**Heavy-duty material transport robot for hospitals**

**Who and why**
- Public hospitals, buying by tender. Porters push linen, meals and stores on standing shelf frames. A driverless floor robot shall drive under a frame, raise it and take it away.
- 500 robots a year.

**Load**
- 300 kg, its centre up to 100 mm ahead of or behind the middle of the load face and 800 mm above the floor.
- Raise 50 mm within 10 s.
- Flat load face that takes a 700 x 500 mm base.

**What it must fit**
- Shelf frames: 700 mm clear between legs, undersides 245 to 260 mm above the floor.
- Charging station: two sprung contacts, 20 N each, 79 mm above the floor and 42 mm apart; 54.6 V, 5 A.
- Length up to 1050 mm, height up to 1450 mm, mass up to 140 kg with battery.
- Turns on the spot, without a shelf, within 1200 mm.

**Duty**
- 1 m/s on level floors; 5° ramps up to 20 m long; lift sills 10 mm high; gaps of 30 mm.
- Holds on the ramp with power off. With a flat battery, staff can still push it for 20 minutes.
- 6 hours in a shift split evenly between standing, driving empty and driving loaded.
- Battery changed without tools within a minute.

**People and surroundings**
- Indoors, among staff and patients. Stop buttons in reach from all round; it also stops when it touches someone. Stop circuit to ISO 13849-1, PL d.
- Touch screen with its middle 1000 to 1300 mm above the floor; it survives a 150 N push.
- Drinks spilt on the load face stay out of the electrics.
- Hospital technicians open the body with ordinary hand tools in 15 minutes.

**Maker**
- A mobile-robot builder with its own assembly hall, paint line, welding and machine shop. Regional suppliers cast, forge, mould, extrude, form, print, stamp, cut and grind metals, plastics and rubber, and build electronics.

---

**What the floor and the load ask**

The specified mass is 115 kg, but my group-by-group estimate is 127 kg. I size for the higher figure, so 427 kg rolls when loaded. A 5° ramp pulls back with 427 × 9.81 × sin 5° = 365 N. Rolling resistance, taken as 1.5 %, adds 63 N. On two wheels of 85 mm radius that is 18.2 N m each, and about 25 N m to speed up there.

The shelf sets the body. The lowered load face is 230 mm high, 15 mm under the lowest shelf. Raised to 280 mm, it carries even the highest frame's feet 20 mm above the floor, over a 10 mm sill. A width of 640 mm leaves 30 mm to each leg. The screen's mast stands at the front, so the robot backs under the shelf.

**Keeping grip, empty and loaded**

Two driven wheels on the middle axis let it turn on the spot, and four casters carry the rest. The question is how to press the driven wheels down. With the load centred, the ramp needs 214 N of pull from a wheel that then carries about 640 N, a friction of 0.33. Springs giving the same grip would need 1280 N on the two wheels, and the empty robot weighs only 1250 N, so its casters would carry nothing.

Instead, a rocker on each side joins a drive wheel to the front caster. Its pivot is 200 mm ahead of the axle and 155 mm behind the caster's swivel, so the wheel takes about 155/355 of the pivot load, whatever that is; the caster's 18 mm trail shifts this a little. At the foot of a ramp the rocker tilts 5° and the frame 1.7°. The difference, 3.3°, stays inside the ±3.5° between rubber buffers.

The frame stands on the pivots and the rear casters. Under the brakes (1.2 m/s²), a load centred 800 mm high and 100 mm ahead acts as if 725 × 1.2/9.81 = 89 mm further forward. The middle of the load face is 35 mm behind the axle, so that is 154 mm ahead of it, 46 mm behind the pivots.

**Motors inside the wheels**

A motor and gearbox in line with each wheel would have about 130 mm between the side web and the lift's motor; the smaller 150 W lift unit is already 160 mm long. Direct-drive hub motors use the space inside the wheel. They give 18 N m rated and 45 N m peak. A 22 N m spring-applied brake sits in each drum: 44/0.085 = 518 N, 1.4 times the ramp's pull.

The tyre runs 85 mm outboard of the axle's shoulder. With the load forward a wheel carries 820 N, so the 25 mm axle with its 12 mm bore sees 70 N m and 48 MPa. It is 42CrMo4, which leaves room for shocks. Its pilot sits in a reamed hole of the 12 mm rocker plate, with six M6 screws.

**Fifty millimetres of lift in a low body**

The lift needs 3.2 kN for load and deck. A scissor above the battery, with 400 mm arms starting 60 mm apart, would need about 21 kN. I use four bell cranks on two cross shafts, with rollers in slots of the lift frame. The roller arm is 70 mm and the drive crank 105 mm, so the ball screw's nut pulls 3.2 × 68.4/98 = 2.2 kN at the start, its worst point. Through 5 mm lead and a 20:1 gearbox the motor gives 0.11 N m of its 0.48. Each half of the front shaft carries 110 N m of torque, 36 MPa of shear in 25 mm steel. Bending adds about 1.1 kN × 100 mm = 110 N m, or 72 MPa.

Two tie rods keep the shafts in step. Two hardened 20 mm posts in bronze bushes take side loads and carry the hard stops. The driver limits the lift to 5 kN, which those stops must bear.

**A welded frame, and a skin that comes off in halves**

At 500 a year the frame is mostly laser-cut S235, welded in a jig: an 8 mm base plate, 5 mm webs, and bores reamed after welding where pins must line up. The lift rails are 42CrMo4, bolted, because rollers press on their slots. The deck is 10 mm aluminium under a rubber mat.

The end shells and side panels are injection-moulded ABS, because laps and ledges need both faces true. They require draft, 3 mm walls and leaning shut-offs. The top cover and roof need one true face, so they are vacuum-formed and routed. Each end shell is bonded to its two side panels and safety edge, and the half slides off lengthwise.

**Seeing past the shelf**

One lidar on the mast would look into the load. Two lidars stand at opposite corners of a 47 mm slot under the deck, and each looks along two sides. Cameras look forward, down from the head and up.

**Power, stops and cables**

The 48 V, 15 A h pack slides in from the right on a blind-mate plug. A flap in its door is the handle and covers the latch. Three stop buttons and two safety edges feed a bought PL d controller, which opens two contactors in series and removes drive torque. A 24 V, 0.8 A h back-up pack releases the wheel brakes.

Wheel cables loop to the rockers and enter through the hollow axles. Head cables run inside the mast. Motors, bearings, casters, drivers and sensors are bought.

**Building and opening it**

The rear casters, battery plug, switchgear and four feet for the skin go into the welded frame first, then the lift actuator and levers, then the lift frame. Its guide bushes are tightened last, through holes in the cross bar above them, once the posts have set their pitch. Rockers with complete hub motors follow, then drivers, computer, looms and lidar shelves. The skin halves are plugged in while the top is open; covers, deck, mast and head close it. For service the mat peels back over four of the deck's six screws. Closed round the mast, the roof would bring mast and head off first, so roof and collar are open toward the front: they slide 8 mm back, past the mast's screw heads, and lift off to the rear. What runs through the opening lands on the front shell's shoulder, which slopes outward.

The skin's eight lower screws go into the feet from the side, 17 mm above the safety edges and clear of the battery door. Under the base plate they would call for the robot to be raised, and 127 kg takes more than hand tools.

**Check against the brief**

- Payload and its centre: no tipping under the brakes on the level, by the sum above; braking down a ramp, and deck, rails and frame under the off-centre load, have to be worked out. Lift: 50 mm at 8 mm/s, 6.3 s, met.
- Load face: 860 x 600 mm, with 795 mm behind the mast notch; met.
- Shelf fit: met, with 30 mm a side and 15 mm above.
- Length: 925 mm over the bumpers, 949 mm with the head's chin; met. Height 1282 mm, met.
- Mass: 115 kg specified, 127 kg estimated; 13 kg under the limit of 140 is too little to call met on an estimate, so it has to be weighed.
- Turning circle: about 1005 mm over the stop buttons, met.
- Speed: 1 m/s at 112 rpm, met. Ramp: 18.2 N m is just over the continuous rating for 20 s, under the 45 N m peak; heating to be tested. A load 100 mm rearward takes 2943 × 100/583 × 155/355/2 = 110 N off each wheel and asks friction of 214/530 = 0.40. A wet ramp leaves less grip; the tyre's compound has to be chosen and tested for both.
- Sill: only when rolling, at an estimated 0.2 m/s or more, to be tested with the load rearward, when the driven wheels grip least; missed from a standstill with a full load. There the drive program, still to be written, must back off 200 mm, which brings no other wheel back to the sill, and take a run at 0.3 m/s; that asks 0.3²/(2 × 0.2) = 0.23 m/s². Gap: a 75 mm caster sinks 3 mm, met.
- Holding on the ramp: the brakes give 1.4 times the pull, and a rearward load asks friction of 183/530 = 0.35; met on a dry floor, wet grip to be tested. Pushing when flat: 19 W h/30 W = 38 minutes, met.
- Running time: 720 W h over an estimated 117 W is 6.2 h, without reserve; to be tested. Aged to 80 %, the pack lasts only 4.9 h, missed; it needs 117 × 6/0.8 = 878 W h, at least 18.3 A h. Loaded without a pause it lasts about 4 h.
- Charging station: contact height and pitch met; so are its 5 A, in a 10 A branch, and its 40 N, against 518 N of brakes. Battery change: to be tested.
- Screen: its middle is at 1170 mm, met. A 150 N push puts less than 40 MPa in the mast post, at its cable holes, where S235 yields at 235; met there, head joints to be tested.
- Stop buttons: one on the mast, two on opposite corners but only 92 mm above the floor; missed, as that is too low for a standing person's hand. All four corners need latching foot stops instead, carried by the frame, as a kick could break the 3 mm shell; their mounts and wiring have to be worked out, their reach to be tested. Stopping on touch: the safety edges cover both ends, but not 276 mm at each wheel, the head's chin or the shelf; missed there. PL d safety scanners must replace the lidars and stop the robot before it touches anyone with these, at more cost and bulk.
- Stop circuit: PL d controller, whole chain to be validated. Spills: a dam, drains and blanked deck holes; to be tested.
- Opening time: to be tested, with the robot on its wheels and its mast on. Volume: suits these processes; the large moulding tools are not costed.

The weak spots stay open. The raised deck leaves an open gap of about 52 mm above the roof's rim, where fingers can be caught; the scanners must hold the lift while anyone is within arm's reach, so a press on the mast's lift button may act only once the porter has stepped back. The lift has no hand drive to lower a shelf without power; it needs a brake release and a crank. The chin leads the front safety edge by 24 mm, so it can touch first. The lidars are outside the safety circuit, and the edges are too shallow to absorb a stop from 1 m/s. It takes 1/(2 × 1.2) = 0.42 m, and more down a ramp, so the scanners must look further ahead than that.

Open points, not yet in the model and all holding up release:
- Scanners, with their view past the mast and the shelf's legs.
- Foot stops, with their mounts and wiring.
- The larger battery pack, and the lift's hand drive.

design.py (build123d, millimetres) builds the pieces and their assembly, and ends with product, the parts list, where each made piece names the folder of its shop programs. Its other words: bodies: what moves as one, the first standing still; joins: how the copies of a body hold; joints: a tree, each at 0 in the pose drawn; stops: copies that meet at the end of a range; loops: pins that close a linkage; couples: gears, screws, belts and cables; rolls: how it runs on the floor; cables: drawn only; order: each copy with the way it comes from, and how far; show: about six seconds of the product at work; along: threaded on before the wire is fixed; carries: the load of its use; yearly: how many are made in a year; spec: the ratings, loads, sizes and flows of such a product; drives: what moves each axis; tools: tool points with their payload; unit: two parts of one bought reducer or screw. Part 1 of 4:

FILE: design.py
import functools
import math

from build123d import *


def sin(degrees):
    return math.sin(math.radians(degrees))


def cos(degrees):
    return math.cos(math.radians(degrees))


def tan(degrees):
    return math.tan(math.radians(degrees))


def circle_of(r, count, start=0):
    return [(r * cos(start + 360 * k / count), r * sin(start + 360 * k / count)) for k in range(count)]


def square_of(a, b=None, at=(0, 0)):
    return [(at[0] + i * a / 2, at[1] + j * (a if b is None else b) / 2) for i in (-1, 1) for j in (-1, 1)]


def quarters(points):
    return [(i * x, j * y) for x, y in points for i in (1, -1) for j in (1, -1)]


def both_sides(points):
    return [(x, side * y) for side in SIDES for x, y in points]


def opposite(points):
    return [(-x, -y) for x, y in points]


# ================================================================ sizes
# The mast end is the front (+x); the right side is -y.
SIDES = (-1, 1)
PITCH = {3: 0.5, 4: 0.7, 5: 0.8, 6: 1, 8: 1.25, 10: 1.5}
CLEAR = {3: 3.4, 4: 4.5, 5: 5.5, 6: 6.6, 8: 9}
SINK = 2.24  # ISO 10642 head, over the thread's diameter
LEAD_IN, EDGE_BREAK = 0.5, 0.4
INSIDE_R, SHUT_OFF = 1.25, 3  # mouldings: the radius between two walls, and the lean of an edge at which cavity and core shut
GATE_ROOM = 0.8  # over the vestige of a gate

# ---- skin. A plan is (half length, half width, corner radius, radius of the bowed ends); a section round it is (inset, z, radius).
BODY_PLAN = (452.5, 310, 140, 1200)
DECK_PLAN = (430, 300, 115, 1200)
WALL, SEAM = 3, 0.6
SHELL_Z0, SHELF_Z, LEDGE_Z, COVER_Z = 24, 159, 162, 165
SHELL_OUT = [(-3, SHELL_Z0), (-2.5, 50, 6), (0, 57, 6), (2.5, 152, 5), (33, 165.3), (33.5, LEDGE_Z), (48, LEDGE_Z)]
SHELL_IN = [(0, SHELL_Z0), (0.5, 49.5, 3), (3, 56.5, 9), (5.5, 150, 5), (31, 161.4), (31.5, SHELF_Z), (48.2, SHELF_Z)]
FRONT_SEAM, REAR_SEAM = 254, -237
LAP, LAP_SECTION = 8, [(-1.5, SHELL_Z0 - 1), (-1, 49.7, 4.5), (1.5, 56.8, 7.5), (4, 151, 5), (28, 161.5), (28, SHELL_Z0 - 1)]  # behind each seam
PANEL_FEET, PANEL_FOOT = quarters([(135, 300)]), (30, 8, 43)  # width, reach behind its screws, height
PANEL_SCREW_X, PANEL_SCREW_Z, PANEL_HOLE = (125, 145), 66, 5  # from the side, above the safety edge and clear of the battery door
FOOT_SCREWS = quarters([(x, 300) for x in PANEL_SCREW_X])  # from below
BUMPER_X, BUMPER_LEAD, BUMPER_PLUG_D = 138, (165, 39), 12  # its lead's M8 plug passes the wall at this x and z
BUMPER_SECTION = [(-2.9, 29), (-10, 30, 4), (-10, 48, 6), (-2.52, 49)]
COVER_SCREWS = [(407, 91), (280, 268), (205, 268), (125, 268)]  # in each quarter
LEDGE_HOLE = 5.5  # under the top cover; wide enough for the shrinkage of a moulding 620 across
LENS_Z, LENS_SLANT, LENS_EDGE = 132, 14, 7.5  # its sill, the slant of its ends, and the inset of the window's upper edge
LENS_GATE, LENS_GATE_RELIEF = 4, (5, 5)  # the inset of its gate; inset and diameter of the relief under that, in the sill
LENS_OUT = [(1.97, LENS_Z), (2.5, 152, 5), (7.3, 154.1)]
LENS_IN = [(5.03, LENS_Z), (5.5, 149.8, 1.5), (7.1, 150.5)]
FRONT_LENS, REAR_LENS = (305, 206), (348, 175)  # x where it starts on the side, y where it ends on the end
PANEL = [(-172, 70), (172, 70), (198, 146), (-198, 146)]  # y, z
CAMERA_Y, CAMERA_WINDOW = 105, [(-32, 122), (32, 122), (46, 142), (-46, 142)]
PANE, MAP_PANE, PANE_T = (104, 27), (26, 22), 1.1  # glass behind the cameras' windows
STOP_Z, STOP_ANGLE, STOP_HOLE = 92, 38, 22.5  # corner stop buttons, degrees from the long axis; IEC 60947-5-1 panel hole
STOP_NOTCH, STOP_NOTCH_D = (11.3, 0), 3.2  # takes the button's lug
CONTACT_Z, CONTACT_BLOCK = 79, (20, 88, 32)
PANEL_UNIT_X, SOCKET_Z = (-200, -158, -116), 128  # charge socket, main switch and brake release on the left side
ARCH_Z, ARCH_R, FENDER_WALL, FENDER_Y, FENDER_POST, FENDER_SCREW, FOOT_T = (75, 97), 91, 2.5, 250, 20, (106, 270), 3.2
CORE = [(0, -250, 200), (290, -222, 16), (330, 232, 50)]  # half of the dark wall in the lidar slot: x, y, radius
ROOF_Z, RIM_Z = 212, 223.5
CORE_OUT = [(-7, COVER_Z), (0, COVER_Z, 3), (2.2, ROOF_Z, 5.5), (12, ROOF_Z)]
CORE_IN = [(-7, LEDGE_Z), (2.85, LEDGE_Z, 6), (5.35, ROOF_Z - WALL, 3), (12, ROOF_Z - WALL)]
COVER_INSET, FENDER_NOTCH, DRUM_NOTCH_W, DRUM_NOTCH_Z = 34, 142, 96, 176
ROOF_OUT = [(-1, RIM_Z), (-0.6, 220, 6), (6, ROOF_Z, 6), (20, ROOF_Z)]
ROOF_IN = [(2, RIM_Z), (2.3, 221.2, 3), (7.4, ROOF_Z + WALL, 3), (20, ROOF_Z + WALL)]
WELL = (538, 368, 6)  # opening for the lift: length, width, corner radius
WELL_DAM, ROOF_DRAIN = (6, 2), 8  # a strip round the well keeps spills out; they drain by holes that also let a driver down to the cover's screws
ROOF_SCREWS = [(125, -212), (240, -203), (282, 60), (275, 205), (125, 212)]  # in each half
LIDAR_AT, LIDAR_D, LIDAR_H, LIDAR_SCREWS = (333, -222), 56, 46, 35
DECK_Z, MAT_T, DECK_T, DECK_EDGE, DECK_REBATE = 230, 2, 10, 2, 8
NOTCH_X, NOTCH_Y, NOTCH_R = 365, 80, 16
DECK_SCREW_Y, MAT_HOLE = 123, 14
DECK_SCREW_X = (-240, 0, 240)  # the outer ones lie under the mat, which peels back for service
DECK_SCREWS, DECK_POCKET = both_sides([(x, DECK_SCREW_Y) for x in DECK_SCREW_X]), (12, 2)  # the pockets clear the roof's screws
DECK_THREADS = both_sides([(-315, DECK_SCREW_Y)]) + [(-205, -208), (85, -208), (-85, 208), (205, 208)]
DECK_HOLES = both_sides([(DECK_SCREW_X[1], DECK_SCREW_Y)]) + DECK_THREADS
COLLAR_TOP, COLLAR_SCREWS = 229, [(400, -64), (400, 64)]

# ---- battery drawer
HATCH_X, HATCH_Z, HATCH_W, HATCH_H, HATCH_R, HATCH_GAP = -261, 99, 157, 84, 12, 1
FLAP_W, FLAP_TOP, FLAP_PIN, FLAP_PIN_D, FLAP_PIN_SEAT, FLAP_OPEN = 117, 105, (-302, 84), 3, 3.1, 78
POCKET_Y, POCKET_WALL, FLAP_HALF, FLAP_R = -284, 2.5, FLAP_W / 2 - 0.7, 2
HATCH_SCREWS = [(HATCH_X - 42, 94), (HATCH_X + 42, 94)]
LATCH_AT, LATCH_STROKE, MAGNET_AT = (HATCH_X, -280.5), 8, (HATCH_X + 30, 69)
LATCH_TOP, LATCH_CATCH, LATCH_THREAD = 48, 6, 10
LATCH_SCREWS = [(HATCH_X - 17, LATCH_AT[1]), (HATCH_X + 17, LATCH_AT[1])]
BATTERY, BATTERY_X, BATTERY_Y, BATTERY_Z, BATTERY_NOSE = (126, 330, 72), -256.5, -276, 61, 3
TRAY_T, TRAY_W, TRAY_H, TRAY_Y, PLUG_Z = 2, BATTERY[0] + 1, 26, (-270, 66), 100
FLARE, TRAY_RAMP, TRAY_FLARE = 30, 12, 16  # the mouth's angle, and how far its floor and its walls reach
KEEPER_Y, KEEPER_Z, KEEPER_W, KEEPER_TIP = (-250, -150), BATTERY_Z + BATTERY[2] + 1, 60, 28

# ---- mast and head
MAST_X, MAST_D, MAST_W, MAST_R, MAST_WALL, MAST_TOP = 400, 48, 90, 10, 3, 1044
MAST_PORT_Y, PORT_THREAD, MAST_SCREW_Z, BUTTON_Z = 34.5, 17, (243, 325), 833
POST, POST_TOP, POST_CABLE_Z, POST_CABLE_D = (40, 50, 4, 8), 345, (62, 100), 24  # depth, width, wall, radius
POST_X = MAST_X - MAST_D / 2 + MAST_WALL + POST[0] / 2
HEAD_W, HEAD_L, HEAD_T, HEAD_R, HEAD_WALL, HEAD_BACK, HEAD_TILT, HEAD_DRAFT = 180, 266, 48, 20, 2.5, 10, 31, 1.5
HEAD_AT = (378, 1145)
HEAD = Plane((HEAD_AT[0], 0, HEAD_AT[1]), (0, 1, 0), (cos(HEAD_TILT), 0, sin(HEAD_TILT))).location
GLASS, GLASS_T, LCD = (168, 254, 14), 2, (143, 228, 5)  # 10.1 inch panel
HEAD_SCREWS, TOWER_H, HEAD_PLATE_T = square_of(158, 170), 25, 5
CHEEK_Y, CHEEK_U, CHEEK_THREAD, NECK_CABLE = 19, (-85, -45), 10, (0, -52)
NECK_SCREWS = [(side * CHEEK_Y, u) for side in SIDES for u in CHEEK_U]
NECK_SKIRT, NECK_FLARE, HEAD_FOOT_TOP, HEAD_FOOT_CABLE = 6, 1, MAST_TOP + 5, (396, 0)
SCREEN_COMPUTER_AT, SCREEN_COMPUTER_SCREWS = (-15, 32), square_of(80, 88, (-15, 32))
SPEAKER_AT, POWER_BUTTON_AT = (-48, 103), (56, 62)
ANTENNAS = [(58, -30, 0), (-58, -55, 0), (48, 103, 90)]  # call radio, wireless LAN, 4G: place and turn
HEAD_GATE, HEAD_GATE_W = (56, -HEAD_L / 2), 6  # the frame's gate lies under the chin, over a relief in the back's rim
HEAD_CAMERA_U, MAP_CAMERA_U = -101, 111
CAMERA, CAMERA_SCREW_PITCH, CAMERA_X = (32, 90, 28), 45, 404

# ---- drive wheels; profiles are (radius, distance from the robot's middle), the cap's from CAP_Y
WHEEL_R, TYRE_Y, TYRE_W, RIM_R, GROOVES = 85, 280, 50, 70, 32
CAP_Y, CAP_SCREWS = 305, circle_of(60, 6, 15)
CAP_OUT = [(0, 9.6), (13, 9.6), (13.5, 9), (15, 9), (15.5, 10), (48, 10, 10), (70, 4, 2), (70.2, 0)]
CAP_IN = [(0, 7), (47.6, 7.5, 8), (67.6, 2.1), (67.7, 0)]
# The outer rings turn under the load: P6 in the aluminium, tight up to 70 C, with retaining compound and C3 bearings. The inner rings stand still, and slide on g6.
FIT, AXLE_PLAY = 0.014, 0.01  # on the radius
END_FLOAT = 0.2  # the axle's nut clamps the 6005, and the 6004 floats
DRUM_R, DRUM_BORE, DRUM_Y, COVER_BACK, SEAL_Y, INNER_BEARING_Y, OUTER_BEARING_Y, BEARING_W = 73, 65, 192, 188, 186, 195, 297, 12
BRAKE_Y, BRAKE_GAP, STATOR_HUB_Y, STACK, STATOR_R, WINDING = (201, 218), 0.2, 224, (227, 287), 58.5, (39, 56, 6)  # winding: radii and overhang
NUT_Y, ENCODER, ENCODER_RING, ENCODER_RING_Y, ENCODER_SCREWS = 280, (72, 50), (62, 50, 4.5), 292, circle_of(31.5, 2, 90)
BEARING_END, RING_SEAT = INNER_BEARING_Y + BEARING_W, ENCODER_RING_Y + ENCODER_RING[2]
CAP_RELIEF = [(RIM_R, CAP_Y - GATE_ROOM - 0.5), (RIM_R - 0.5, CAP_Y - GATE_ROOM), (66.5, CAP_Y - GATE_ROOM), (66.5 - GATE_ROOM, CAP_Y)]  # the cap seats on its bosses, and its rim stands free
DRUM_OUT = [(72.5, DRUM_Y), (DRUM_R, DRUM_Y + 0.5), (DRUM_R, 255), (RIM_R, 255), *CAP_RELIEF, (26, CAP_Y), (26, 310.5), (25.5, 311)]
DRUM_IN = [(65.5, DRUM_Y), (DRUM_BORE, DRUM_Y + 0.5), (DRUM_BORE, STACK[1]), (60, STACK[1]), (60, 295), (ENCODER_RING[0] / 2 + 0.02, 295), (ENCODER_RING[0] / 2 + 0.02, RING_SEAT),
           (21.5, RING_SEAT), (21 - FIT, OUTER_BEARING_Y), (21 - FIT, OUTER_BEARING_Y + BEARING_W), (18, OUTER_BEARING_Y + BEARING_W), (18, 311)]  # 42 for the 6004
HUB_COVER_OUT = [(34.5, 185), (35, 185.5), (35, COVER_BACK), (72.5, COVER_BACK), (DRUM_R, COVER_BACK + 0.5), (DRUM_R, DRUM_Y), (64.97, DRUM_Y), (64.97, INNER_BEARING_Y - 0.5),
                 (64.5, INNER_BEARING_Y), (34, INNER_BEARING_Y), (34, 198.5), (33.5, 199), (28, 199), (28, BEARING_END - 0.5), (27.5, BEARING_END)]
SEAL_SEAT = [(31.5, 185), (31, 185.5), (31, SEAL_Y + 7), (21, SEAL_Y + 7)]  # 62 H8
COVER_BEARING_SEAT = [(21, INNER_BEARING_Y), (23.5 - FIT, INNER_BEARING_Y), (23.5 - FIT, BEARING_END - 0.5), (24, BEARING_END)]  # 47 for the 6005
HUB_SCREWS, BRAKE_SCREWS, HUB_THREAD, CAP_THREAD = circle_of(69, 6), circle_of(42, 3, 30), 10, 7
AXLE_D, AXLE_END, FLANGE_Y, FLANGE_R, FLANGE_SCREWS, AXLE_THREAD_END = 25, 172, (184, 192), 25, circle_of(19, 6, 30), 277
AXLE_BORE, AXLE_LEAD_Y, AXLE_LEAD_D, ENCODER_LEAD_X, HUB_SOCKET = (12, 66), 231, 10, -30, (16, 11, 6)  # socket: thread, its depth, height of its rim
AXLE_R, AXLE_SHOULDER = AXLE_D / 2 - AXLE_PLAY, OUTER_BEARING_Y - END_FLOAT
AXLE_PILOT = [(AXLE_R - 1, AXLE_END), (AXLE_R, AXLE_END + 1), (AXLE_R, FLANGE_Y[0]), (FLANGE_R, FLANGE_Y[0])]
AXLE_OUT = [(FLANGE_R, FLANGE_Y[1] - 1), (FLANGE_R - 1, FLANGE_Y[1]), (15, FLANGE_Y[1]), (15, INNER_BEARING_Y), (AXLE_R, INNER_BEARING_Y), (AXLE_R, AXLE_SHOULDER - 1), (AXLE_R - 1, AXLE_SHOULDER),
            (10 - AXLE_PLAY, AXLE_SHOULDER), (10 - AXLE_PLAY, OUTER_BEARING_Y + BEARING_W - 0.5), (9.5, OUTER_BEARING_Y + BEARING_W)]
KEY, KEY_Y, KEYWAY_DEPTH = (8, 7, 63), 241.5, 4  # DIN 6885 A

# ---- frame, rockers and casters
BASE_Z, BASE_T = 23, 8
BASE_TOP = BASE_Z + BASE_T
JIG_HOLES, JIG_HOLE_D = [(-270, 0), (270, 0)], 8  # they hold the base plate on the mill, and locate it in the welding jig
PLATE_T, LINK_T, BAR_T = 5, 8, 12
WEB_Y, WEB_TOP, WEB_STEP, SHELF_T = 158, 206, 258, 4
WEB_OUT, BRIDGE_TOP = WEB_Y + PLATE_T, SHELF_Z - SHELF_T
FRONT_WALL_X, REAR_WALL_X, TAIL_X = 290, -322, -421
WHEEL_NOTCH = (80, 183)  # 5 clear of the tyre with the rocker on its buffer
WINDOWS = {"loom": (-85, 66, 80, 44), "axle": (0, WHEEL_R, 56, 60), "top": (50, 160, 90, 50), "rear": (-255, 85, 84, 76)}  # in the webs: x, z, width, height
WALL_WINDOW, WINDOW_R = (100, 80, 50, 60), 14  # in the front bridge: y, z, width, height
FENDER_RIM = [(-309, BASE_TOP), (-307, 152), (-276, 166), (-260, 192)]  # y, z: its edge follows the shell's wall and shoulder
FRONT_CASTER, REAR_CASTER = (355, 180), (-383, 120)
CASTER_R, CASTER_TRAIL, CASTER_H, CASTER_PLATE, CASTER_BOLTS, CASTER_ROOM = 37.5, 18, 95, 76, 56, 64
PIVOT, ROCK, ARM_Y, LUG_Y, PIN_D = (200, 75), 3.5, AXLE_END, 213, 16
ROCK_LIMIT, TOE_X = 4, (280, 288)  # the front buffer gives until the arm's toe stands on the base plate, with the tyre 3 clear of its fender
BOSS = (32, 20, 45)
BUFFER_X, BUFFER_D, BUFFER_H = (95, 266), 20, 10
BUFFERS = both_sides([(x, ARM_Y + BAR_T / 2) for x in BUFFER_X])
PIN_LENGTH, PIN_GROOVE, PIN_GROOVE_D = 70, (63.8, 65.2), 12  # DIN 6799 groove, from under the head
PIN_OUT = [(7, -PIN_LENGTH), (7.98, 1 - PIN_LENGTH), (7.98, 0), (12, 0), (12, 3.5), (11.5, 4)]
FRONT_POSTS = both_sides([(112, 250), (275, 250)])
REAR_POSTS = [(112, -250), (275, -250), (112, 250), (338, 225)]  # in the rear shelf's own frame; the last one clears the battery
POSTS = FRONT_POSTS + opposite(REAR_POSTS)

# ---- lift
LIFT, SHAFT_X, SHAFT_Z, SHAFT_D = 50, (-150, 215), 178, 25
ARM_R, ROLLER_DROP, ROLLER_D, LINK_BORE = 70, 15, 22, 14
SWING = math.degrees(math.asin(ROLLER_DROP / ARM_R) + math.asin((LIFT - ROLLER_DROP) / ARM_R))
ROLLER = (-math.sqrt(ARM_R ** 2 - ROLLER_DROP ** 2), -ROLLER_DROP)
TIE_ANGLE, DRIVE_R, DRIVE_ANGLE = 32, 105, 21
TIE_EYE, TIE_SHANK = 26, 16
TIE = (ARM_R * sin(TIE_ANGLE), -ARM_R * cos(TIE_ANGLE))
DRIVE = (DRIVE_R * sin(DRIVE_ANGLE), -DRIVE_R * cos(DRIVE_ANGLE))
CRANK_Y, CRANK_T, RAIL_Y, BLOCK_W = 105, 10, DECK_SCREW_Y - BAR_T / 2, 88
RIB_Y = BLOCK_W / 2 + 1.5
NUT_PIN = (SHAFT_X[1] + DRIVE[0], SHAFT_Z + DRIVE[1])
TRUNNION = (105, NUT_PIN[1])
NUT_REACH, SCREW_LEAD = NUT_PIN[0] - TRUNNION[0], 5
ACTUATOR = Plane((TRUNNION[0], 0, TRUNNION[1]), (0, 1, 0), (1, 0, 0)).location
BLOCK, BLOCK_BORE, BLOCK_SHOULDER, BLOCK_THROAT = (BLOCK_W, 60, 44), 35, 17, 28
CARRIER, CARRIER_BORE = (BLOCK_W, 50, 24), 36
BEARING_SLEEVE = (34.9, 29, 14)
MOTOR_SCREWS, NUT_SCREWS = square_of(49.5), circle_of(23.5, 4, 45)
MOTOR_THREAD, NUT_THREAD, TRUNNION_THREAD, TRUNNION_SEAT = 11, 13, 20.5, (12, 2)
SHAFT_OUT = [(9.2, -157), (9.98, -156), (9.98, -141), (12, -141), (SHAFT_D / 2, -140.5)]  # one end; 20 f7 journals
SHAFT_BEARING, SHAFT_BEARING_Y = (20, 35, 16, 12, 29), 149.5  # GE20, which forgives the welded webs' lean: bore, outside, widths of the rings, sphere
BUSH_SHOULDER = SHAFT_BEARING_Y + SHAFT_BEARING[3] / 2 - WEB_OUT
BUSH_OUT = [(20.5, -20.5), (21, -20), (21, 0), (33, 0), (33, 4.5), (32.5, 5)]
BUSH_IN = [(18, -20.5), (17.49, -20), (17.49, BUSH_SHOULDER), (15.5, BUSH_SHOULDER), (15.5, 5)]  # 35 M7
BUSH_SCREWS = circle_of(27, 3, -90)
SKIRT, SKIRT_T = (532, 362, 56), 1.5
DECK_UNDER = DECK_Z - MAT_T - DECK_T
RAIL_TOP, RAIL_LOW, RAIL_X = DECK_UNDER - SKIRT_T, 193, (-260, 258)
SLOT_X, SLOT_TRAVEL, SLOT_W = -65, 12, ROLLER_D + 0.4
SLOT_Z = SHAFT_Z - ROLLER_DROP - (SLOT_W - ROLLER_D) / 2 + 0.05  # the play lies under the roller
RAIL_SCREWS, RAIL_THREAD, EAR_Z = [(x, -BAR_T / 2) for x in DECK_SCREW_X], 13, SHAFT_Z - ROLLER_DROP - 20
GUIDE_X, GUIDE_Y, GUIDE_D, GUIDE_L, GUIDE_THREAD, GUIDE_SEAT = -85, 75, 20, 109, 20, (19.97, 12)  # the posts are pressed into their seats
CROSS_X, CROSS_W, CROSS_T, CROSS_THREAD, CROSS_ACCESS = (GUIDE_X, 110), 50, 20, 15, 10
CROSS_SCREWS = [(k * 15, CROSS_T / 2) for k in (-1, 1)]
BAR_SCREWS = [(x + u, RAIL_TOP - CROSS_T + v) for x in CROSS_X for u, v in CROSS_SCREWS]
BUSHING, BUSHING_PLAY, BUSHING_SCREWS, STOP_SLEEVE = (32, 42, 8), 0.1, square_of(30.4), (30, 20.3, 5)
BUSHING_TOP = RAIL_TOP - CROSS_T - STOP_SLEEVE[2]
GUIDE_TOP = BUSHING_TOP - BUSHING[2]
GUIDE_BRIDGE_W, GUIDE_BRIDGE_T, GUIDE_BRIDGE_THREAD, GUIDE_HOLE, BUSHING_THREAD = 55, 20, 14, 33, 10
GUIDE_SCREWS = [(GUIDE_X + k * 14, GUIDE_TOP - GUIDE_BRIDGE_T / 2) for k in (-1, 1)]
# A flag on the left rail covers the lower sensor in the last 2 of the way down, and uncovers the upper one in the last 2 of the way up. Each is set in a slot.
FLAG_X, FLAG_W, LIMIT_LEAD, LIMIT_GAP, LIMIT_SLOT, SENSOR_L = -42, 20, 2, 1.5, (8.5, 8), 45
LIMITS = [(FLAG_X, EAR_Z + LIMIT_LEAD), (FLAG_X, EAR_Z + LIFT - LIMIT_LEAD)]
SENSOR_FACE = RAIL_Y + BAR_T + LIMIT_GAP - WEB_OUT

# ---- electrics
BOARD_T = 1.6
HUB_CLIP, LIFT_CLIP, CLIP_REACH, CLIP_RISE = (55, 94, 67), (36, 76, 117), 12, 6  # where the three moving cables are gripped
CLIP_POSTS = [(x, y - math.copysign(CLIP_REACH, y)) for x, y in both_sides([HUB_CLIP[:2]]) + [LIFT_CLIP[:2]]]
POWER_BOARD, POWER_BOARD_AT, POWER_BOARD_Z = (90, 150), (-134, 0), BASE_Z + 15
MOTION_BOARD, COMPUTER_AT, TRAY_Z = (100, 70), (-194, 236), 93
POWER_HOLES = square_of(POWER_BOARD[0] - 10, POWER_BOARD[1] - 10) + [(-40, 0), (40, 0)]
MOTION_HOLES = square_of(MOTION_BOARD[0] - 10, MOTION_BOARD[1] - 10)
COMPUTER_EARS = square_of(120, 80)
LAMP_R, LAMP_SPAN, LAMP_ANGLE, LAMP_Z = (84, 120), 32, 50, SHELF_Z - 15
LAMP_HOLES = [(93 * cos(a), 93 * sin(a)) for a in (-22, 22)]
DRIVER_AT, DRIVER_EARS = (194, 260), [(-69, 0), (69, 0)]
CONTACTORS_AT, CONTACTOR_EARS = [(-290, 120), (-228, 120)], [(0, -27), (0, 27)]
FUSE_AT, BUS_AT, BLOCK_EARS = (-160, 125), (-70, 125), [(-31, 0), (31, 0)]
CONTACTOR, FUSE, BUS, STUD_H = (40, 38, 44), (46, 24, 18), (46, 30, 22), 8
CONTACTOR_STUDS, FUSE_STUDS, BUS_STUDS = [(-11, 0), (11, 0)], [(-15, 0), (15, 0), (0, 0)], [(u, v) for v in (-8, 8) for u in (-18, -6, 6, 18)]
COMPUTER, WHEEL_DRIVER, LIFT_DRIVER, SOCKET_H = (104, 96, 46), (122, 31, 97), (118, 31, 76), 4
COMPUTER_SOCKETS = {"head": (1, -20, 30), "left camera": (1, 0, 30), "right camera": (1, 20, 30), "front lidar": (1, 20, 12),
                    "supply": (-1, -20, 30), "rear lidar": (-1, 0, 12), "motion board": (-1, 20, 30)}  # end, across, height
WHEEL_DRIVER_SOCKETS = {"plus": (50, 26), "minus": (50, 44), "right motor": (-44, 56), "left motor": (30, 80), "bus": (50, 76), "resistor": (-52, 78)}  # along, height
LIFT_DRIVER_SOCKETS = {"plus": (-44, 28), "minus": (50, 28), "motor": (-48, 56), "bus in": (-28, 56), "bus out": (50, 56)}
SAFETY, SAFETY_AT, SAFETY_EARS = (44, 90, 50), (-155, -232), [(0, -51), (0, 51)]
SAFETY_SOCKETS = {"rear stop": (-10, -34), "rear edge": (10, -34), "contactor 1": (-10, -12), "front edge": (10, -12),
                  "contactor 2": (-10, 12), "front stop": (10, 12), "motion board": (-10, 34), "mast stop": (10, 34)}
RESERVE, RESERVE_AT, RESERVE_EARS, RESERVE_SOCKET = (30, 64, 54), (-300, 222), [(0, -39), (0, 39)], (0, -20)
RESISTOR, RESISTOR_AT, RESISTOR_EARS, RESISTOR_SOCKET = (65, 27, 24), (128, -215), square_of(35, 37), (14, 0)  # the base plate is its heat sink
POWER_PLUGS = {"battery": (-26, 66), "switch": (-13, 66), "socket": (0, 66), "dock": (13, 66), "precharge": (26, 66),
               "motion board": (38, 18), "computer": (38, -22), "head": (38, -52)}
MOTION_PLUGS = {"reserve": (-33, 29), "release switch": (-21, 29), "supply": (-5, 29), "bus": (24, 29),
                "computer": (-32, -29), "battery": (-20, -29), "lift button": (-7, -29), "safety": (4, -19), "upper limit": (16, -29), "lower limit": (32, -29),
                "rear right lamp": (-44, -8), "rear left lamp": (-44, 8), "front right lamp": (44, -8), "front left lamp": (44, 8)}
LAMP_PLUG = (88, 14)
CONTACT_X, CONTACT_PAD, CONTACT_Y, CONTACT_SCREWS = -450, (34, 26, 4), 21, (-6.5, 6.5)
CONTACT_MOUNTS, CONTACT_THREAD = both_sides([(CONTACT_X + 13, 36)]), 13
CONTACT_SLEEVE, CONTACT_SLEEVE_SEAT = (6, CONTACT_BLOCK[0], 4.3), 6.1  # outside, length, bore: pad, sleeve, cable lug and nut are clamped metal on metal


# ================================================================ features that many pieces share
UP = (Align.CENTER, Align.CENTER, Align.MIN)


def outline(points):
    """A face through points (u, v) or (u, v, corner radius)."""
    face = Face(Wire.make_polygon([p[:2] for p in points]))
    for p in points:
        if len(p) > 2 and p[2]:
            face = face.fillet_2d(p[2], [face.vertices().sort_by_distance((*p[:2], 0))[0]])
    return face if face.normal_at().Z > 0 else -face


def rounded(w, h, r, at=(0, 0)):
    return outline([(at[0] + i * w / 2, at[1] + j * h / 2, r) for i, j in ((-1, -1), (1, -1), (1, 1), (-1, 1))])


def hull(circles):
    """The outline of a link round its eyes (u, v, radius), taken anticlockwise."""
    pairs = list(zip(circles, circles[1:] + circles[:1]))
    ways = [math.degrees(math.atan2(b[1] - a[1], b[0] - a[0]) - math.acos((a[2] - b[2]) / math.dist(a[:2], b[:2]))) for a, b in pairs]
    on = lambda c, way: (c[0] + c[2] * cos(way), c[1] + c[2] * sin(way))
    edges = []
    for (a, b), way, after in zip(pairs, ways, ways[1:] + ways[:1]):
        edges += [Edge.make_line(on(a, way), on(b, way)), Edge.make_three_point_arc(on(b, way), on(b, way + (after - way) % 360 / 2), on(b, after))]
    return Face(Wire(edges))


def angle(corner, u, v, t, r=None):
    """The section of a right-angled bend of inner radius r, or t, whose legs run from its outer corner to u and to v."""
    (a, b), du, dv = corner, math.copysign(t, u - corner[0]), math.copysign(t, v - corner[1])
    return outline([(a, v), (a, b, (r or t) + t), (u, b), (u, b + dv), (a + du, b + dv, r or t), (a + du, v)])


def lip(t, back, reach):
    """The section of a guide whose face runs along v = 0 from u = -back to 0, and then flares away."""
    u, v = reach * cos(FLARE), -reach * sin(FLARE)
    return outline([(-back, 0), (0, 0, 2 * t), (u, v), (u - t * sin(FLARE), v - t * cos(FLARE)), (-t * tan(FLARE / 2), -t, t), (-back, -t)])


def across(y):
    """A sketch plane at that y, with x to the right and z up; it looks toward -y."""
    return Plane.XZ.offset(-y)


def prism(face, z0, z1, plane=Plane.XY, mode=Mode.ADD, draft=0):
    """A sketch extruded from z0 to z1 along a plane's normal; draft narrows it toward z1."""
    sketch = plane.offset(z0) * face
    if not draft:
        return extrude(sketch, z1 - z0, plane.z_dir, mode=mode)
    far = plane.offset(z1) * face.outer_wire().offset_2d(-abs(z1 - z0) * tan(draft), Kind.INTERSECTION)
    return add(Solid.make_loft([sketch.outer_wire(), far], ruled=True), mode=mode)


def cut(face, z0, z1, plane=Plane.XY, draft=0):
    return prism(face, z0, z1, plane, Mode.SUBTRACT, draft)


def hollow(face, z0, z1, plane=Plane.XY, draft=0):
    """A moulded pocket from z0 to its floor at z1, which meets the walls in a radius."""
    with BuildPart() as room:
        prism(face, z0, z1, plane, draft=draft)
        fillet(room.faces().sort_by(Axis(plane.origin, plane.z_dir * (z1 - z0)))[-1].edges(), INSIDE_R)
    return add(room.part, mode=Mode.SUBTRACT)


def notches(part):
    """The edges at which two faces meet in a sharp inside corner."""
    def is_notch(edge):
        normals = [face.normal_at(edge @ 0.5) for face in part.faces() if edge in face.edges()]
        return normals[0].get_angle(normals[-1]) > 45 and part.solid().is_inside(edge @ 0.5 + (normals[0] - normals[-1]) / 10)
    return part.edges().filter_by(is_notch)


def slab(x0, x1, y0, y1, z0, z1, mode=Mode.ADD):
    """A block between limits."""
    with Locations(((x0 + x1) / 2, (y0 + y1) / 2, (z0 + z1) / 2)):
        return Box(abs(x1 - x0), abs(y1 - y0), abs(z1 - z0), mode=mode)


def rod(d, z0, z1, at=((0, 0),), plane=Plane.XY, mode=Mode.ADD, draft=0):
    """Round bosses from z0 to z1 on a plane; d holds at z0, and draft narrows them toward z1."""
    way, length = Rot(0 if z1 > z0 else 180, 0, 0), abs(z1 - z0)
    with Locations(*[plane.location * Pos(u, v, z0) * way for u, v in at]):
        if draft:
            return Cone(d / 2, d / 2 - length * tan(draft), length, align=UP, mode=mode)
        return Cylinder(d / 2, length, align=UP, mode=mode)


def bore(d, z0, z1, at=((0, 0),), plane=Plane.XY, draft=0):
    return rod(d, z0, z1, at, plane, Mode.SUBTRACT, draft)


def tapped(d, z0, z1, at=((0, 0),), plane=Plane.XY):
    """Blind threads from z0 to z1, drilled two pitches deeper."""
    bore(d, z0, z1, at, plane)
    bore(round(d - PITCH[d], 1), z1, z1 + math.copysign(2 * PITCH[d], z1 - z0), at, plane)


def countersunk(d, z0, z1, at):
    """Clearance holes for ISO 10642 heads that lie flush at z0."""
    bore(CLEAR[d], z0, z1, at)
    bore(SINK * d, z0, z0 + math.copysign((SINK * d - d) / 2, z1 - z0), at, draft=45)


def reamed(d, thick, at):
    """H7 through a plate that is drawn on y = 0, with a lead-in at both mouths."""
    bore(d, 0, thick, at, Plane.XZ)
    for z0, z1 in ((0, LEAD_IN), (thick, thick - LEAD_IN)):
        bore(d + 2 * LEAD_IN, z0, z1, at, Plane.XZ, draft=45)


def turned(profile, mode=Mode.ADD):
    """A profile of (radius, z) revolved about z."""
    return revolve(Plane.XZ * outline(profile), Axis.Z, mode=mode)


def sleeve_profile(outer, inner, length, lead=LEAD_IN):
    """The outside and the bore of a ring with broken edges."""
    return [[(d / 2 + k, 0), (d / 2, lead), (d / 2, length - lead), (d / 2 + k, length)] for d, k in ((outer, -lead), (inner, lead))]


def sleeve(outer, inner, length, lead=LEAD_IN):
    outside, inside = sleeve_profile(outer, inner, length, lead)
    with BuildPart() as part:
        turned(outside + inside[::-1])
    return part.part


def hexagon(flats):
    return outline(circle_of(flats / 2 / cos(30), 6))


def shifted(points, by):
    return [(u + by[0], v + by[1]) for u, v in points]


def corner_centre(plan):
    length, width, corner, bow = plan
    return length - bow + math.sqrt((bow - corner) ** 2 - (width - corner) ** 2), width - corner


def plan_wire(plan, inset=0):
    """Straight sides, round corners and bowed ends."""
    length, width, corner, bow = plan
    cx, cy = corner_centre(plan)
    r, a = corner - inset, math.degrees(math.asin(cy / (bow - corner)))
    side, mid, end = [(cx + r * cos(t), cy + r * sin(t)) for t in (90, (90 + a) / 2, a)]
    edges = []
    for s in (1, -1):
        at = lambda p, flip=1: (s * p[0], s * flip * p[1])
        edges += [Edge.make_line((-s * cx, -s * side[1]), at(side, -1)),
                  Edge.make_three_point_arc(at(side, -1), at(mid, -1), at(end, -1)),
                  Edge.make_three_point_arc(at(end, -1), (s * (length - inset), 0), at(end)),
                  Edge.make_three_point_arc(at(end), at(mid), at(side))]
    return Wire(edges)


def plan_face(plan, inset=0):
    return Face(plan_wire(plan, inset))


def ring(section, path=None):
    """A section of (inset, z) swept once round a closed path, the body's plan if none is given."""
    path = path or plan_wire(BODY_PLAN)
    start, inward = path @ 0, Vector(0, 0, 1).cross(path % 0)
    inward *= -math.copysign(1, inward.dot(start))
    return Solid.sweep(Plane(start, inward, inward.cross(Vector(0, 0, 1))) * outline(section), path)


def corner_place(end, side, inset, z, way=STOP_ANGLE):
    """A plane on a corner of the body, looking outward."""
    cx, cy = corner_centre(BODY_PLAN)
    out = Vector(end * cos(way), side * sin(way), 0)
    return Plane(Vector(end * cx, side * cy, z) + out * (BODY_PLAN[2] - inset), (0, 0, 1), out)


def wall_inset(z):
    """How far the upright face of the shell has leant in at that height."""
    (d0, z0, _), (d1, z1, _) = SHELL_OUT[2:4]
    return d0 + (d1 - d0) * (z - z0) / (z1 - z0)


def wall_band(d0, d1):
    """Parallel to the upright face of the shell, from d0 to d1 under it."""
    return ring([(d + wall_inset(z), z) for d, z in ((d0, 40), (d1, 40), (d1, 160), (d0, 160))])


# ================================================================ skin
@functools.cache
def shell_wall():
    return ring(SHELL_OUT + SHELL_IN[::-1])


def lens_room(end, side, gap=0):
    """The wedge that a corner lens fills: both its ends slant inward toward the foot."""
    x, y = FRONT_LENS if end > 0 else REAR_LENS
    wires = [Wire.make_polygon([(end * u, side * v, z) for u, v in ((x + k, y + k), (600, y + k), (600, 600), (x + k, 600))])
             for z, k in ((LENS_Z, LENS_SLANT + gap), (LENS_Z + 30, gap - LENS_SLANT / 2))]
    return Solid.make_loft(wires, ruled=True)


def hatch_outline(gap=0):
    return rounded(HATCH_W + 2 * gap, HATCH_H + 2 * gap, HATCH_R + gap, (HATCH_X, HATCH_Z))


def panel_outline(grow=0):
    return outline([(y + math.copysign(grow, y), z + (min(grow, 1.5) if z > 100 else -grow), 6 + grow) for y, z in PANEL])


def mast_outline(grow=0):
    return rounded(MAST_D + 2 * grow, MAST_W + 2 * grow, MAST_R + grow, (MAST_X, 0))


def mast_slot(grow):
    """Room for the mast that is open toward the front, so that a cover comes off to the rear while the mast stands."""
    return rounded(2 * MAST_D + 2 * grow, MAST_W + 2 * grow, MAST_R + grow, (MAST_X + MAST_D / 2, 0))


def arch_outline(grow=0):
    """The wheel arch is a little higher than wide, for the rocker's travel."""
    return hull([(0, z, ARCH_R + grow) for z in ARCH_Z])  # its crown is raised to clear the tyre on the hard stop


def stop_place(end):
    """The stop buttons stand on the front left and the rear right corner."""
    return corner_place(end, end, wall_inset(STOP_Z), STOP_Z)


def seam_x(end):
    return FRONT_SEAM if end > 0 else REAR_SEAM


def lap_end(end, gap=0):
    """The plane in which a tongue ends, looking toward its shell. It leans, so that the tongue is longest at the foot."""
    return Plane((seam_x(end) - end * (LAP + gap), 0, LEDGE_Z), (0, 1, 0), (end * cos(SHUT_OFF), 0, -sin(SHUT_OFF)))


def lap_room(end, side, gap=0):
    """The inner half of the wall behind a seam: a tongue of the end shell, on which the side panel is bonded."""
    section = outline([(side * (BODY_PLAN[1] - inset), z, *corner) for inset, z, *corner in LAP_SECTION])
    return Solid.extrude(Plane.YZ.offset(seam_x(end) + end * SEAM) * section, (-end * 3 * LAP, 0, 0)).split(lap_end(end, gap))


def end_shell(end, drilled=True):
    with BuildPart() as shell:
        add(shell_wall())
        slab(seam_x(end) + end * SEAM / 2, end * 500, -400, 400, 0, 200, Mode.INTERSECT)
        add([shell_wall() & lap_room(end, side) for side in SIDES])
        rim = ring([(-9, 120), (LENS_EDGE, 120), (LENS_EDGE, 170), (-9, 170)])
        for side in SIDES:
            add(lens_room(end, side) & rim, mode=Mode.SUBTRACT)
        inset, d = LENS_GATE_RELIEF
        bore(d, LENS_Z, LENS_Z - GATE_ROOM, [tuple(corner_place(end, side, inset, 0).origin)[:2] for side in SIDES], draft=30)
        bore(LEDGE_HOLE, SHELF_Z, LEDGE_Z, quarters(COVER_SCREWS))
        if end > 0:
            cut(panel_outline(0.2), 400, 470, Plane.YZ)
            cut(mast_outline(1), 150, 170, draft=1)
        else:
            cut(hatch_outline(HATCH_GAP), 280, 330, Plane.XZ)
            cut(rounded(CONTACT_BLOCK[1] + 2, CONTACT_BLOCK[2] + 2, 1, (0, CONTACT_Z)), -470, -430, Plane.YZ)
        if drilled:
            bore(STOP_HOLE, -10, 5, plane=stop_place(end))
            bore(STOP_NOTCH_D, -10, 5, [STOP_NOTCH], stop_place(end))
    return shell.part


def make_front_shell():
    return end_shell(1)


def make_rear_shell():
    return end_shell(-1)


def side_panel_holes(end, side):
    """Holes through the wall, as (diameter, x, z): the safety edge's lead, the panel's screws, the charge socket and the two switches."""
    holes = [(BUMPER_PLUG_D, end * BUMPER_LEAD[0], BUMPER_LEAD[1])] if end == side else []
    holes += [(PANEL_HOLE, end * x, PANEL_SCREW_Z) for x in PANEL_SCREW_X]
    return holes + ([(16.2, x, SOCKET_Z) for x in PANEL_UNIT_X] if (end, side) == (-1, 1) else [])


def side_panel(end, side, drilled=True):
    with BuildPart() as panel:
        add(shell_wall())
        slab(end * 20, seam_x(end) - end * SEAM / 2, 0, side * 400, 0, 200, Mode.INTERSECT)
        add(lap_room(end, side, SEAM / 2), mode=Mode.SUBTRACT)
        cut(arch_outline(FENDER_WALL + 0.3), -330, 330, Plane.XZ)
        bore(LEDGE_HOLE, SHELF_Z, LEDGE_Z, quarters(COVER_SCREWS))
        if (end, side) == (-1, -1):
            cut(hatch_outline(HATCH_GAP), 280, 330, Plane.XZ)
        for d, x, z in side_panel_holes(end, side) if drilled else []:
            bore(d, -330, 330, [(x, z)], Plane.XZ)
    return panel.part


def make_front_right_panel():
    return side_panel(1, -1)


def make_front_left_panel():
    return side_panel(1, 1)


def make_rear_right_panel():
    return side_panel(-1, -1)


def make_rear_left_panel():
    return side_panel(-1, 1)


def foot_reach(height):
    """From a panel foot's screw to the inside of the wall, at a height over the base plate."""
    (d0, z0, _), (d1, z1, _) = SHELL_IN[2:4]
    return BODY_PLAN[1] - PANEL_FEET[0][1] - d0 - (d1 - d0) * (BASE_TOP + height - z0) / (z1 - z0)


def make_panel_foot():
    """Screwed to the base plate from below, where it stays; a side panel is screwed to it from outside."""
    w, back, h = PANEL_FOOT
    places = [x - PANEL_FEET[0][0] for x in PANEL_SCREW_X]
    with BuildPart() as foot:
        prism(outline([(-back, 0), (foot_reach(0), 0), (foot_reach(h), h), (-back, h)]), -w / 2, w / 2, Plane.YZ)
        tapped(4, 0, 10, [(u, 0) for u in places])
        bore(4, -foot_reach(0), back, [(u, PANEL_SCREW_Z - BASE_TOP) for u in places], Plane.XZ)
    return foot.part


def lens(end, side):
    with BuildPart() as part:
        add(ring(LENS_OUT + LENS_IN[::-1]))
        add(lens_room(end, side, 0.1), mode=Mode.INTERSECT)
    return part.part


def make_front_right_lens():
    return lens(1, -1)


def make_front_left_lens():
    return lens(1, 1)


def make_rear_right_lens():
    return lens(-1, -1)


def make_rear_left_lens():
    return lens(-1, 1)


def pane_seat(side):
    """A flat in the back of the bowed front panel, behind a camera's window; it looks outward."""
    length, bow, z = BODY_PLAN[0], BODY_PLAN[3], (CAMERA_WINDOW[0][1] + CAMERA_WINDOW[2][1]) / 2
    out = Vector(math.sqrt(bow ** 2 - CAMERA_Y ** 2), side * CAMERA_Y, 0) / bow
    return Plane(Vector(length - bow, 0, z) + out * (bow - wall_inset(z) - 4.6), (-out.Y, out.X, 0), out + Vector(0, 0, wall_inset(z + 1) - wall_inset(z)))


def make_pane(size):
    with BuildPart() as pane:
        prism(rounded(*size, 2), -PANE_T, 0)
    return pane.part


def make_front_panel():
    with BuildPart() as panel:
        for d0, d1, grow in ((3.25, 4.8, 5), (1.5, 3.25, 0)):  # the bonding flange, then the face
            add(wall_band(d0, d1) & Solid.extrude(Plane.YZ.offset(400) * panel_outline(grow), (70, 0, 0)))
        for side in SIDES:
            cut(outline([(side * CAMERA_Y + y, z, 4) for y, z in CAMERA_WINDOW]), 400, 470, Plane.YZ)
            extrude(pane_seat(side) * rounded(PANE[0] + 0.8, PANE[1] + 0.8, 2.4), 10, (-1, 0, 0), mode=Mode.SUBTRACT)
    return panel.part


def make_safety_edge():
    with BuildPart() as edge:
        add(ring(BUMPER_SECTION))
        slab(BUMPER_X, 500, -400, 400, 0, 100, Mode.INTERSECT)
    return edge.part


def core_wire(inset=0):
    """The dark wall in the lidar slot is the same after half a turn: each lidar looks along two of its sides."""
    wire = outline(CORE + [(-x, -y, r) for x, y, r in CORE]).outer_wire()
    return wire.offset_2d(-inset) if inset else wire


def cover_trim():
    """What is left of the top cover's floor, seen from above."""
    with BuildSketch() as sketch:
        add(plan_face(BODY_PLAN, COVER_INSET))
        for s in SIDES:
            add(rounded(FENDER_NOTCH, 60, 6, (0, s * (FENDER_Y + 29.6))), mode=Mode.SUBTRACT)
        add(mast_slot(1), mode=Mode.SUBTRACT)
    return sketch.sketch.face()


def drum_notch(side):
    return rounded(DRUM_NOTCH_W, 19, 6, (0, side * (FENDER_Y - 2.5)))


def make_top_cover():
    with BuildPart() as cover:
        prism(plan_face(BODY_PLAN, COVER_INSET), LEDGE_Z, COVER_Z)
        cut(Face(core_wire(-6)), LEDGE_Z, COVER_Z)
        add(ring(CORE_OUT + CORE_IN[::-1], core_wire()))
        prism(Face(core_wire(11)), ROOF_Z - WALL, ROOF_Z)
        cut(Face(plan_wire(BODY_PLAN), [cover_trim().outer_wire()]), LEDGE_Z, DRUM_NOTCH_Z)
        for side in SIDES:
            cut(drum_notch(side), LEDGE_Z, DRUM_NOTCH_Z)
        cut(rounded(*WELL), ROOF_Z - WALL, ROOF_Z)
        bore(CLEAR[4], LEDGE_Z, ROOF_Z, quarters(COVER_SCREWS) + ROOF_SCREWS + opposite(ROOF_SCREWS))
        bore(LIDAR_D + 3, LEDGE_Z, COVER_Z, [LIDAR_AT] + opposite([LIDAR_AT]))
    return cover.part


def make_roof():
    with BuildPart() as roof:
        add(ring(ROOF_OUT + ROOF_IN[::-1], plan_wire(DECK_PLAN)))
        prism(plan_face(DECK_PLAN, 19), ROOF_Z, ROOF_Z + WALL)
        cut(rounded(*WELL), ROOF_Z, ROOF_Z + WALL)
        cut(mast_slot(0.5), ROOF_Z, RIM_Z)
        bore(CLEAR[4], ROOF_Z, ROOF_Z + WALL, ROOF_SCREWS + opposite(ROOF_SCREWS))
        bore(CLEAR[3], ROOF_Z, ROOF_Z + WALL, COLLAR_SCREWS)
        bore(ROOF_DRAIN, ROOF_Z, ROOF_Z + WALL, quarters(COVER_SCREWS))
    return roof.part


def make_well_dam():
    (length, width, r), (strip, high) = WELL, WELL_DAM
    with BuildPart() as dam:
        prism(rounded(length + 2 * strip, width + 2 * strip, r + strip), 0, high)
        cut(rounded(*WELL), 0, high)
    return dam.part


def notch_outline(inset=0):
    return rounded(200 - 2 * inset, 2 * (NOTCH_Y - inset), NOTCH_R - inset, (NOTCH_X + 100, 0))


def collar_side():
    """The collar seen from the side: its walls end short of the roof's rim."""
    floor, under = ROOF_Z + WALL, COLLAR_TOP - WALL
    return outline([(340, floor), (416, floor), (418, under), (440, under), (440, COLLAR_TOP), (340, COLLAR_TOP)])


def make_mast_collar():
    floor, under = ROOF_Z + WALL, COLLAR_TOP - WALL
    with BuildPart() as collar:
        prism(notch_outline(2), floor, COLLAR_TOP, draft=1)
        hollow(notch_outline(4.5), floor, under, draft=1)
        prism(collar_side(), -100, 100, Plane.XZ, Mode.INTERSECT)
        prism(plan_face(DECK_PLAN, -1), floor, COLLAR_TOP, mode=Mode.INTERSECT)
        cut(mast_slot(0.4), under, COLLAR_TOP)
        rod(6.4, under, floor, COLLAR_SCREWS, draft=1)
        bore(2.4, floor, under, COLLAR_SCREWS, draft=0.6)
    return collar.part


def deck_outline():
    """The load face, with its notch round the mast."""
    with BuildSketch() as sketch:
        add(plan_face(DECK_PLAN))
        add(notch_outline(), mode=Mode.SUBTRACT)
    return sketch.sketch.face()


def make_deck(broken=True):
    with BuildPart() as deck:
        prism(deck_outline(), 0, DECK_T)
        cut(Face(plan_wire(DECK_PLAN, -5), [plan_wire(DECK_PLAN, DECK_REBATE)]), 0, DECK_T - DECK_EDGE)  # sinks into the roof's rim
        if broken:
            chamfer(deck.edges().filter_by(Plane.XY) - notches(deck), EDGE_BREAK)
        bore(8, 0, DECK_T, DECK_THREADS)  # M8 for attachments
        countersunk(6, DECK_T, 0, DECK_SCREWS)
        bore(DECK_POCKET[0], 0, DECK_POCKET[1], ALL_ROOF_SCREWS)
    return deck.part


def make_deck_mat():
    with BuildPart() as mat:
        prism(deck_outline(), 0, MAT_T)
        bore(MAT_HOLE, 0, MAT_T, DECK_HOLES)
    return mat.part


def make_fender(drilled=True):
    """Drawn for the right side."""
    back, mouth, (x, y) = FENDER_Y + FENDER_WALL, BODY_PLAN[1], FENDER_SCREW
    with BuildPart() as fender:
        prism(arch_outline(FENDER_WALL), mouth, FENDER_Y, Plane.XZ, draft=1)
        prism(outline([(-x - 9, BASE_TOP - 9), (x + 9, BASE_TOP - 9), (x + 9, BASE_TOP + FOOT_T), (-x - 9, BASE_TOP + FOOT_T)]), mouth, y - 10, Plane.XZ, draft=1)  # feet
        fillet(notches(fender).group_by(Axis.Z)[-1], INSIDE_R)
        hollow(arch_outline(), mouth, back, Plane.XZ, draft=1)
        cut(arch_outline(-4), FENDER_Y, back, Plane.XZ)  # it passes over the tyre
        slab(-FENDER_POST / 2, FENDER_POST / 2, -FENDER_Y, -back, ARCH_Z[1] + ARCH_R, ROOF_Z - 0.5)
        prism(outline([(-240, BASE_TOP), *FENDER_RIM, (FENDER_RIM[-1][0], 220), (-240, 220)]), -120, 120, Plane.YZ, Mode.INTERSECT)
        if drilled:
            bore(CLEAR[4], BASE_TOP, BASE_TOP + FOOT_T, [(s * x, -y) for s in SIDES])
    return fender.part

# ---- battery hatch
def pocket_outline(grow=0):
    return outline([(HATCH_X + i * (FLAP_W / 2 + grow), z, r) for i, z, r in ((-1, 40, 0), (1, 40, 0), (1, FLAP_TOP + grow, FLAP_R + grow), (-1, FLAP_TOP + grow, FLAP_R + grow))])


def pocket_end():
    """The pocket is open below; its walls end in a plane that rises toward the back."""
    return Plane((0, -BODY_PLAN[1], HATCH_Z - HATCH_H / 2 + 0.3), z_dir=(0, -sin(SHUT_OFF), cos(SHUT_OFF)))


def hatch_recess():
    """The pocket behind the flap, and the wells of the two screws."""
    with BuildPart() as recess:
        prism(pocket_outline(), 312, -POCKET_Y, Plane.XZ, draft=1)
        fillet(recess.faces().sort_by(Axis.Y)[-1].edges().group_by(Axis.Z)[1:], INSIDE_R)
        split(bisect_by=pocket_end())
        rod(10.5, -POCKET_Y, POCKET_WALL - BATTERY_Y, HATCH_SCREWS, Plane.XZ, draft=1)
    return recess.part


def make_hatch(drilled=True):
    back = -POCKET_Y - POCKET_WALL
    with BuildPart() as hatch:
        prism(pocket_outline(POCKET_WALL), 310, back, Plane.XZ, draft=1)
        add(wall_band(-9, 1), mode=Mode.SUBTRACT)
        add(wall_band(0, WALL))
        prism(hatch_outline(), 330, 270, Plane.XZ, Mode.INTERSECT, draft=0.5)
        fillet(notches(hatch), INSIDE_R)
        split(bisect_by=pocket_end())
        rod(15, back, -BATTERY_Y, HATCH_SCREWS, Plane.XZ, draft=1)
        add(hatch_recess(), mode=Mode.SUBTRACT)
        bore(CLEAR[5], -BATTERY_Y, back, HATCH_SCREWS, Plane.XZ)
        cut(rounded(28, 56, 4, (LATCH_AT[0], 56)), back, -POCKET_Y, Plane.XZ)  # for the latch's ramp, and a finger on it
        bore(6.05, back, -POCKET_Y, [MAGNET_AT], Plane.XZ)
        if drilled:
            bore(FLAP_PIN_SEAT, HATCH_X - FLAP_W / 2 - 4, HATCH_X + FLAP_W / 2 + 4, [FLAP_PIN], Plane.YZ)
    return hatch.part


def make_flap(drilled=True):
    """It covers the latch, and is the handle that the battery is drawn by."""
    half, (y, z) = FLAP_HALF, FLAP_PIN
    with BuildPart() as flap:
        for s in SIDES:  # knuckles
            prism(rounded(2.8, 9, 0, (HATCH_X + s * (half - 1.5), z)), 310, -y - 4, Plane.XZ, draft=1)
        add(wall_band(-9, 1), mode=Mode.SUBTRACT)
        add(wall_band(0, WALL))
        slab(HATCH_X - half, HATCH_X + half, -330, -280, HATCH_Z - HATCH_H / 2 + 0.5, FLAP_TOP - 1.8, Mode.INTERSECT)
        fillet(flap.edges().filter_by(Axis.Y).group_by(Axis.Z)[-1], FLAP_R)  # they swing into the pocket's round corners
        rod(10, 308, -POCKET_Y, [MAGNET_AT], Plane.XZ, draft=1)
        bore(6.05, -POCKET_Y, -POCKET_Y + 3, [MAGNET_AT], Plane.XZ)
        bore(5.2, -POCKET_Y + 3, 306.5, [MAGNET_AT], Plane.XZ, draft=1)
        if drilled:
            bore(FLAP_PIN_D + 0.2, HATCH_X - half, HATCH_X + half, [FLAP_PIN], Plane.YZ)
    return flap.part


def make_flap_pin():
    with BuildPart() as pin:
        rod(FLAP_PIN_D, 0, FLAP_W + 2 * POCKET_WALL)
    return pin.part


# ================================================================ mast and head
def mast_section():
    """The extrusion: two screw ports at the M6 core size, and four ribs that steady it on the post."""
    with BuildSketch() as sketch:
        add(mast_outline())
        add(mast_outline(-MAST_WALL), mode=Mode.SUBTRACT)
        for s in SIDES:
            add(hull([(MAST_X, s * MAST_PORT_Y, 5.5), (MAST_X, s * (MAST_W / 2 - MAST_WALL), 2)]))
            add(rounded(3, 3, 0.5, (POST_X + POST[0] / 2 + 2.3, s * 14)))
            add(rounded(3, 5, 0.5, (MAST_X, s * (POST[1] / 2 + 3))))
        with Locations(*both_sides([(MAST_X, MAST_PORT_Y)])):
            Circle(2.5, mode=Mode.SUBTRACT)
    return sketch.sketch.face()


def make_mast():
    with BuildPart() as mast:
        prism(mast_section(), SHELF_Z, MAST_TOP)
        bore(6, MAST_TOP, MAST_TOP - PORT_THREAD, both_sides([(MAST_X, MAST_PORT_Y)]))
        bore(CLEAR[8], MAST_X - MAST_D / 2, MAST_X - 10, [(0, z) for z in MAST_SCREW_Z], Plane.YZ)
        bore(16, MAST_X - MAST_D / 2, MAST_X + MAST_D / 2, [(0, BUTTON_Z)], Plane.YZ)  # M16 x 1 for both buttons
    return mast.part


def head_plane(z):
    return Plane(HEAD * Pos(0, 0, z))


def neck_relief():
    """Hidden by the head's chin: it blunts the edge that the slanted top would leave at the front."""
    return rounded(30, 76, 3, (MAST_X + 33, 0))


def make_neck():
    """A sleeve that carries no load: its ledge lies on the head's foot, and the head shuts it in."""
    floor = HEAD_FOOT_TOP + HEAD_WALL
    with BuildPart() as neck:
        prism(mast_outline(0.3 + HEAD_WALL), MAST_TOP - NECK_SKIRT, MAST_TOP + 120, draft=-NECK_FLARE)
        cut(mast_outline(0.6), MAST_TOP - NECK_SKIRT, HEAD_FOOT_TOP, draft=1)
        cut(mast_outline(0.8), floor, MAST_TOP + 120, draft=-NECK_FLARE)
        split(bisect_by=head_plane(-HEAD_BACK - 0.3), keep=Keep.BOTTOM)
        cut(rounded(MAST_D - 2, MAST_W - 5, MAST_R, (MAST_X, 0)), HEAD_FOOT_TOP, floor, draft=1)
        cut(neck_relief(), MAST_TOP + 2, MAST_TOP + 30, draft=-SHUT_OFF)
    return neck.part


def make_head_foot():
    with BuildPart() as foot:
        prism(rounded(MAST_D - 3, MAST_W, MAST_R, (MAST_X, 0)), MAST_TOP, HEAD_FOOT_TOP)
        bore(POST_CABLE_D, MAST_TOP, HEAD_FOOT_TOP, [HEAD_FOOT_CABLE])
        bore(CLEAR[6], MAST_TOP, HEAD_FOOT_TOP, both_sides([(MAST_X, MAST_PORT_Y)]))
    return foot.part


def make_head_cheek():
    """Two stand on the foot; their slanted edges give the head its tilt."""
    low, high = [tuple((HEAD * Pos(0, u, -HEAD_BACK)).position)[::2] for u in (CHEEK_U[0] - 11, CHEEK_U[1] + 19)]
    rear = MAST_X - 20
    with BuildPart() as cheek:
        prism(outline([(rear, HEAD_FOOT_TOP), (low[0], HEAD_FOOT_TOP), low, high, (rear, high[1] - 2)]), -BAR_T / 2, BAR_T / 2, Plane.XZ)
        tapped(5, 0, -CHEEK_THREAD, [(0, u) for u in CHEEK_U], head_plane(-HEAD_BACK))
    return cheek.part


def make_head_plate():
    """It takes a push on the screen from the frame's four bosses to the cheeks."""
    with BuildPart() as plate:
        prism(rounded(170, 184, 6), 0, HEAD_PLATE_T)
        cut(rounded(100, 90, 12, (0, 33)), 0, HEAD_PLATE_T)
        bore(CLEAR[3], 0, HEAD_PLATE_T, HEAD_SCREWS)
        bore(CLEAR[5], 0, HEAD_PLATE_T, NECK_SCREWS)
    return plate.part


def head_outline(inset=0):
    return rounded(HEAD_W - 2 * inset, HEAD_L - 2 * inset, HEAD_R - inset)
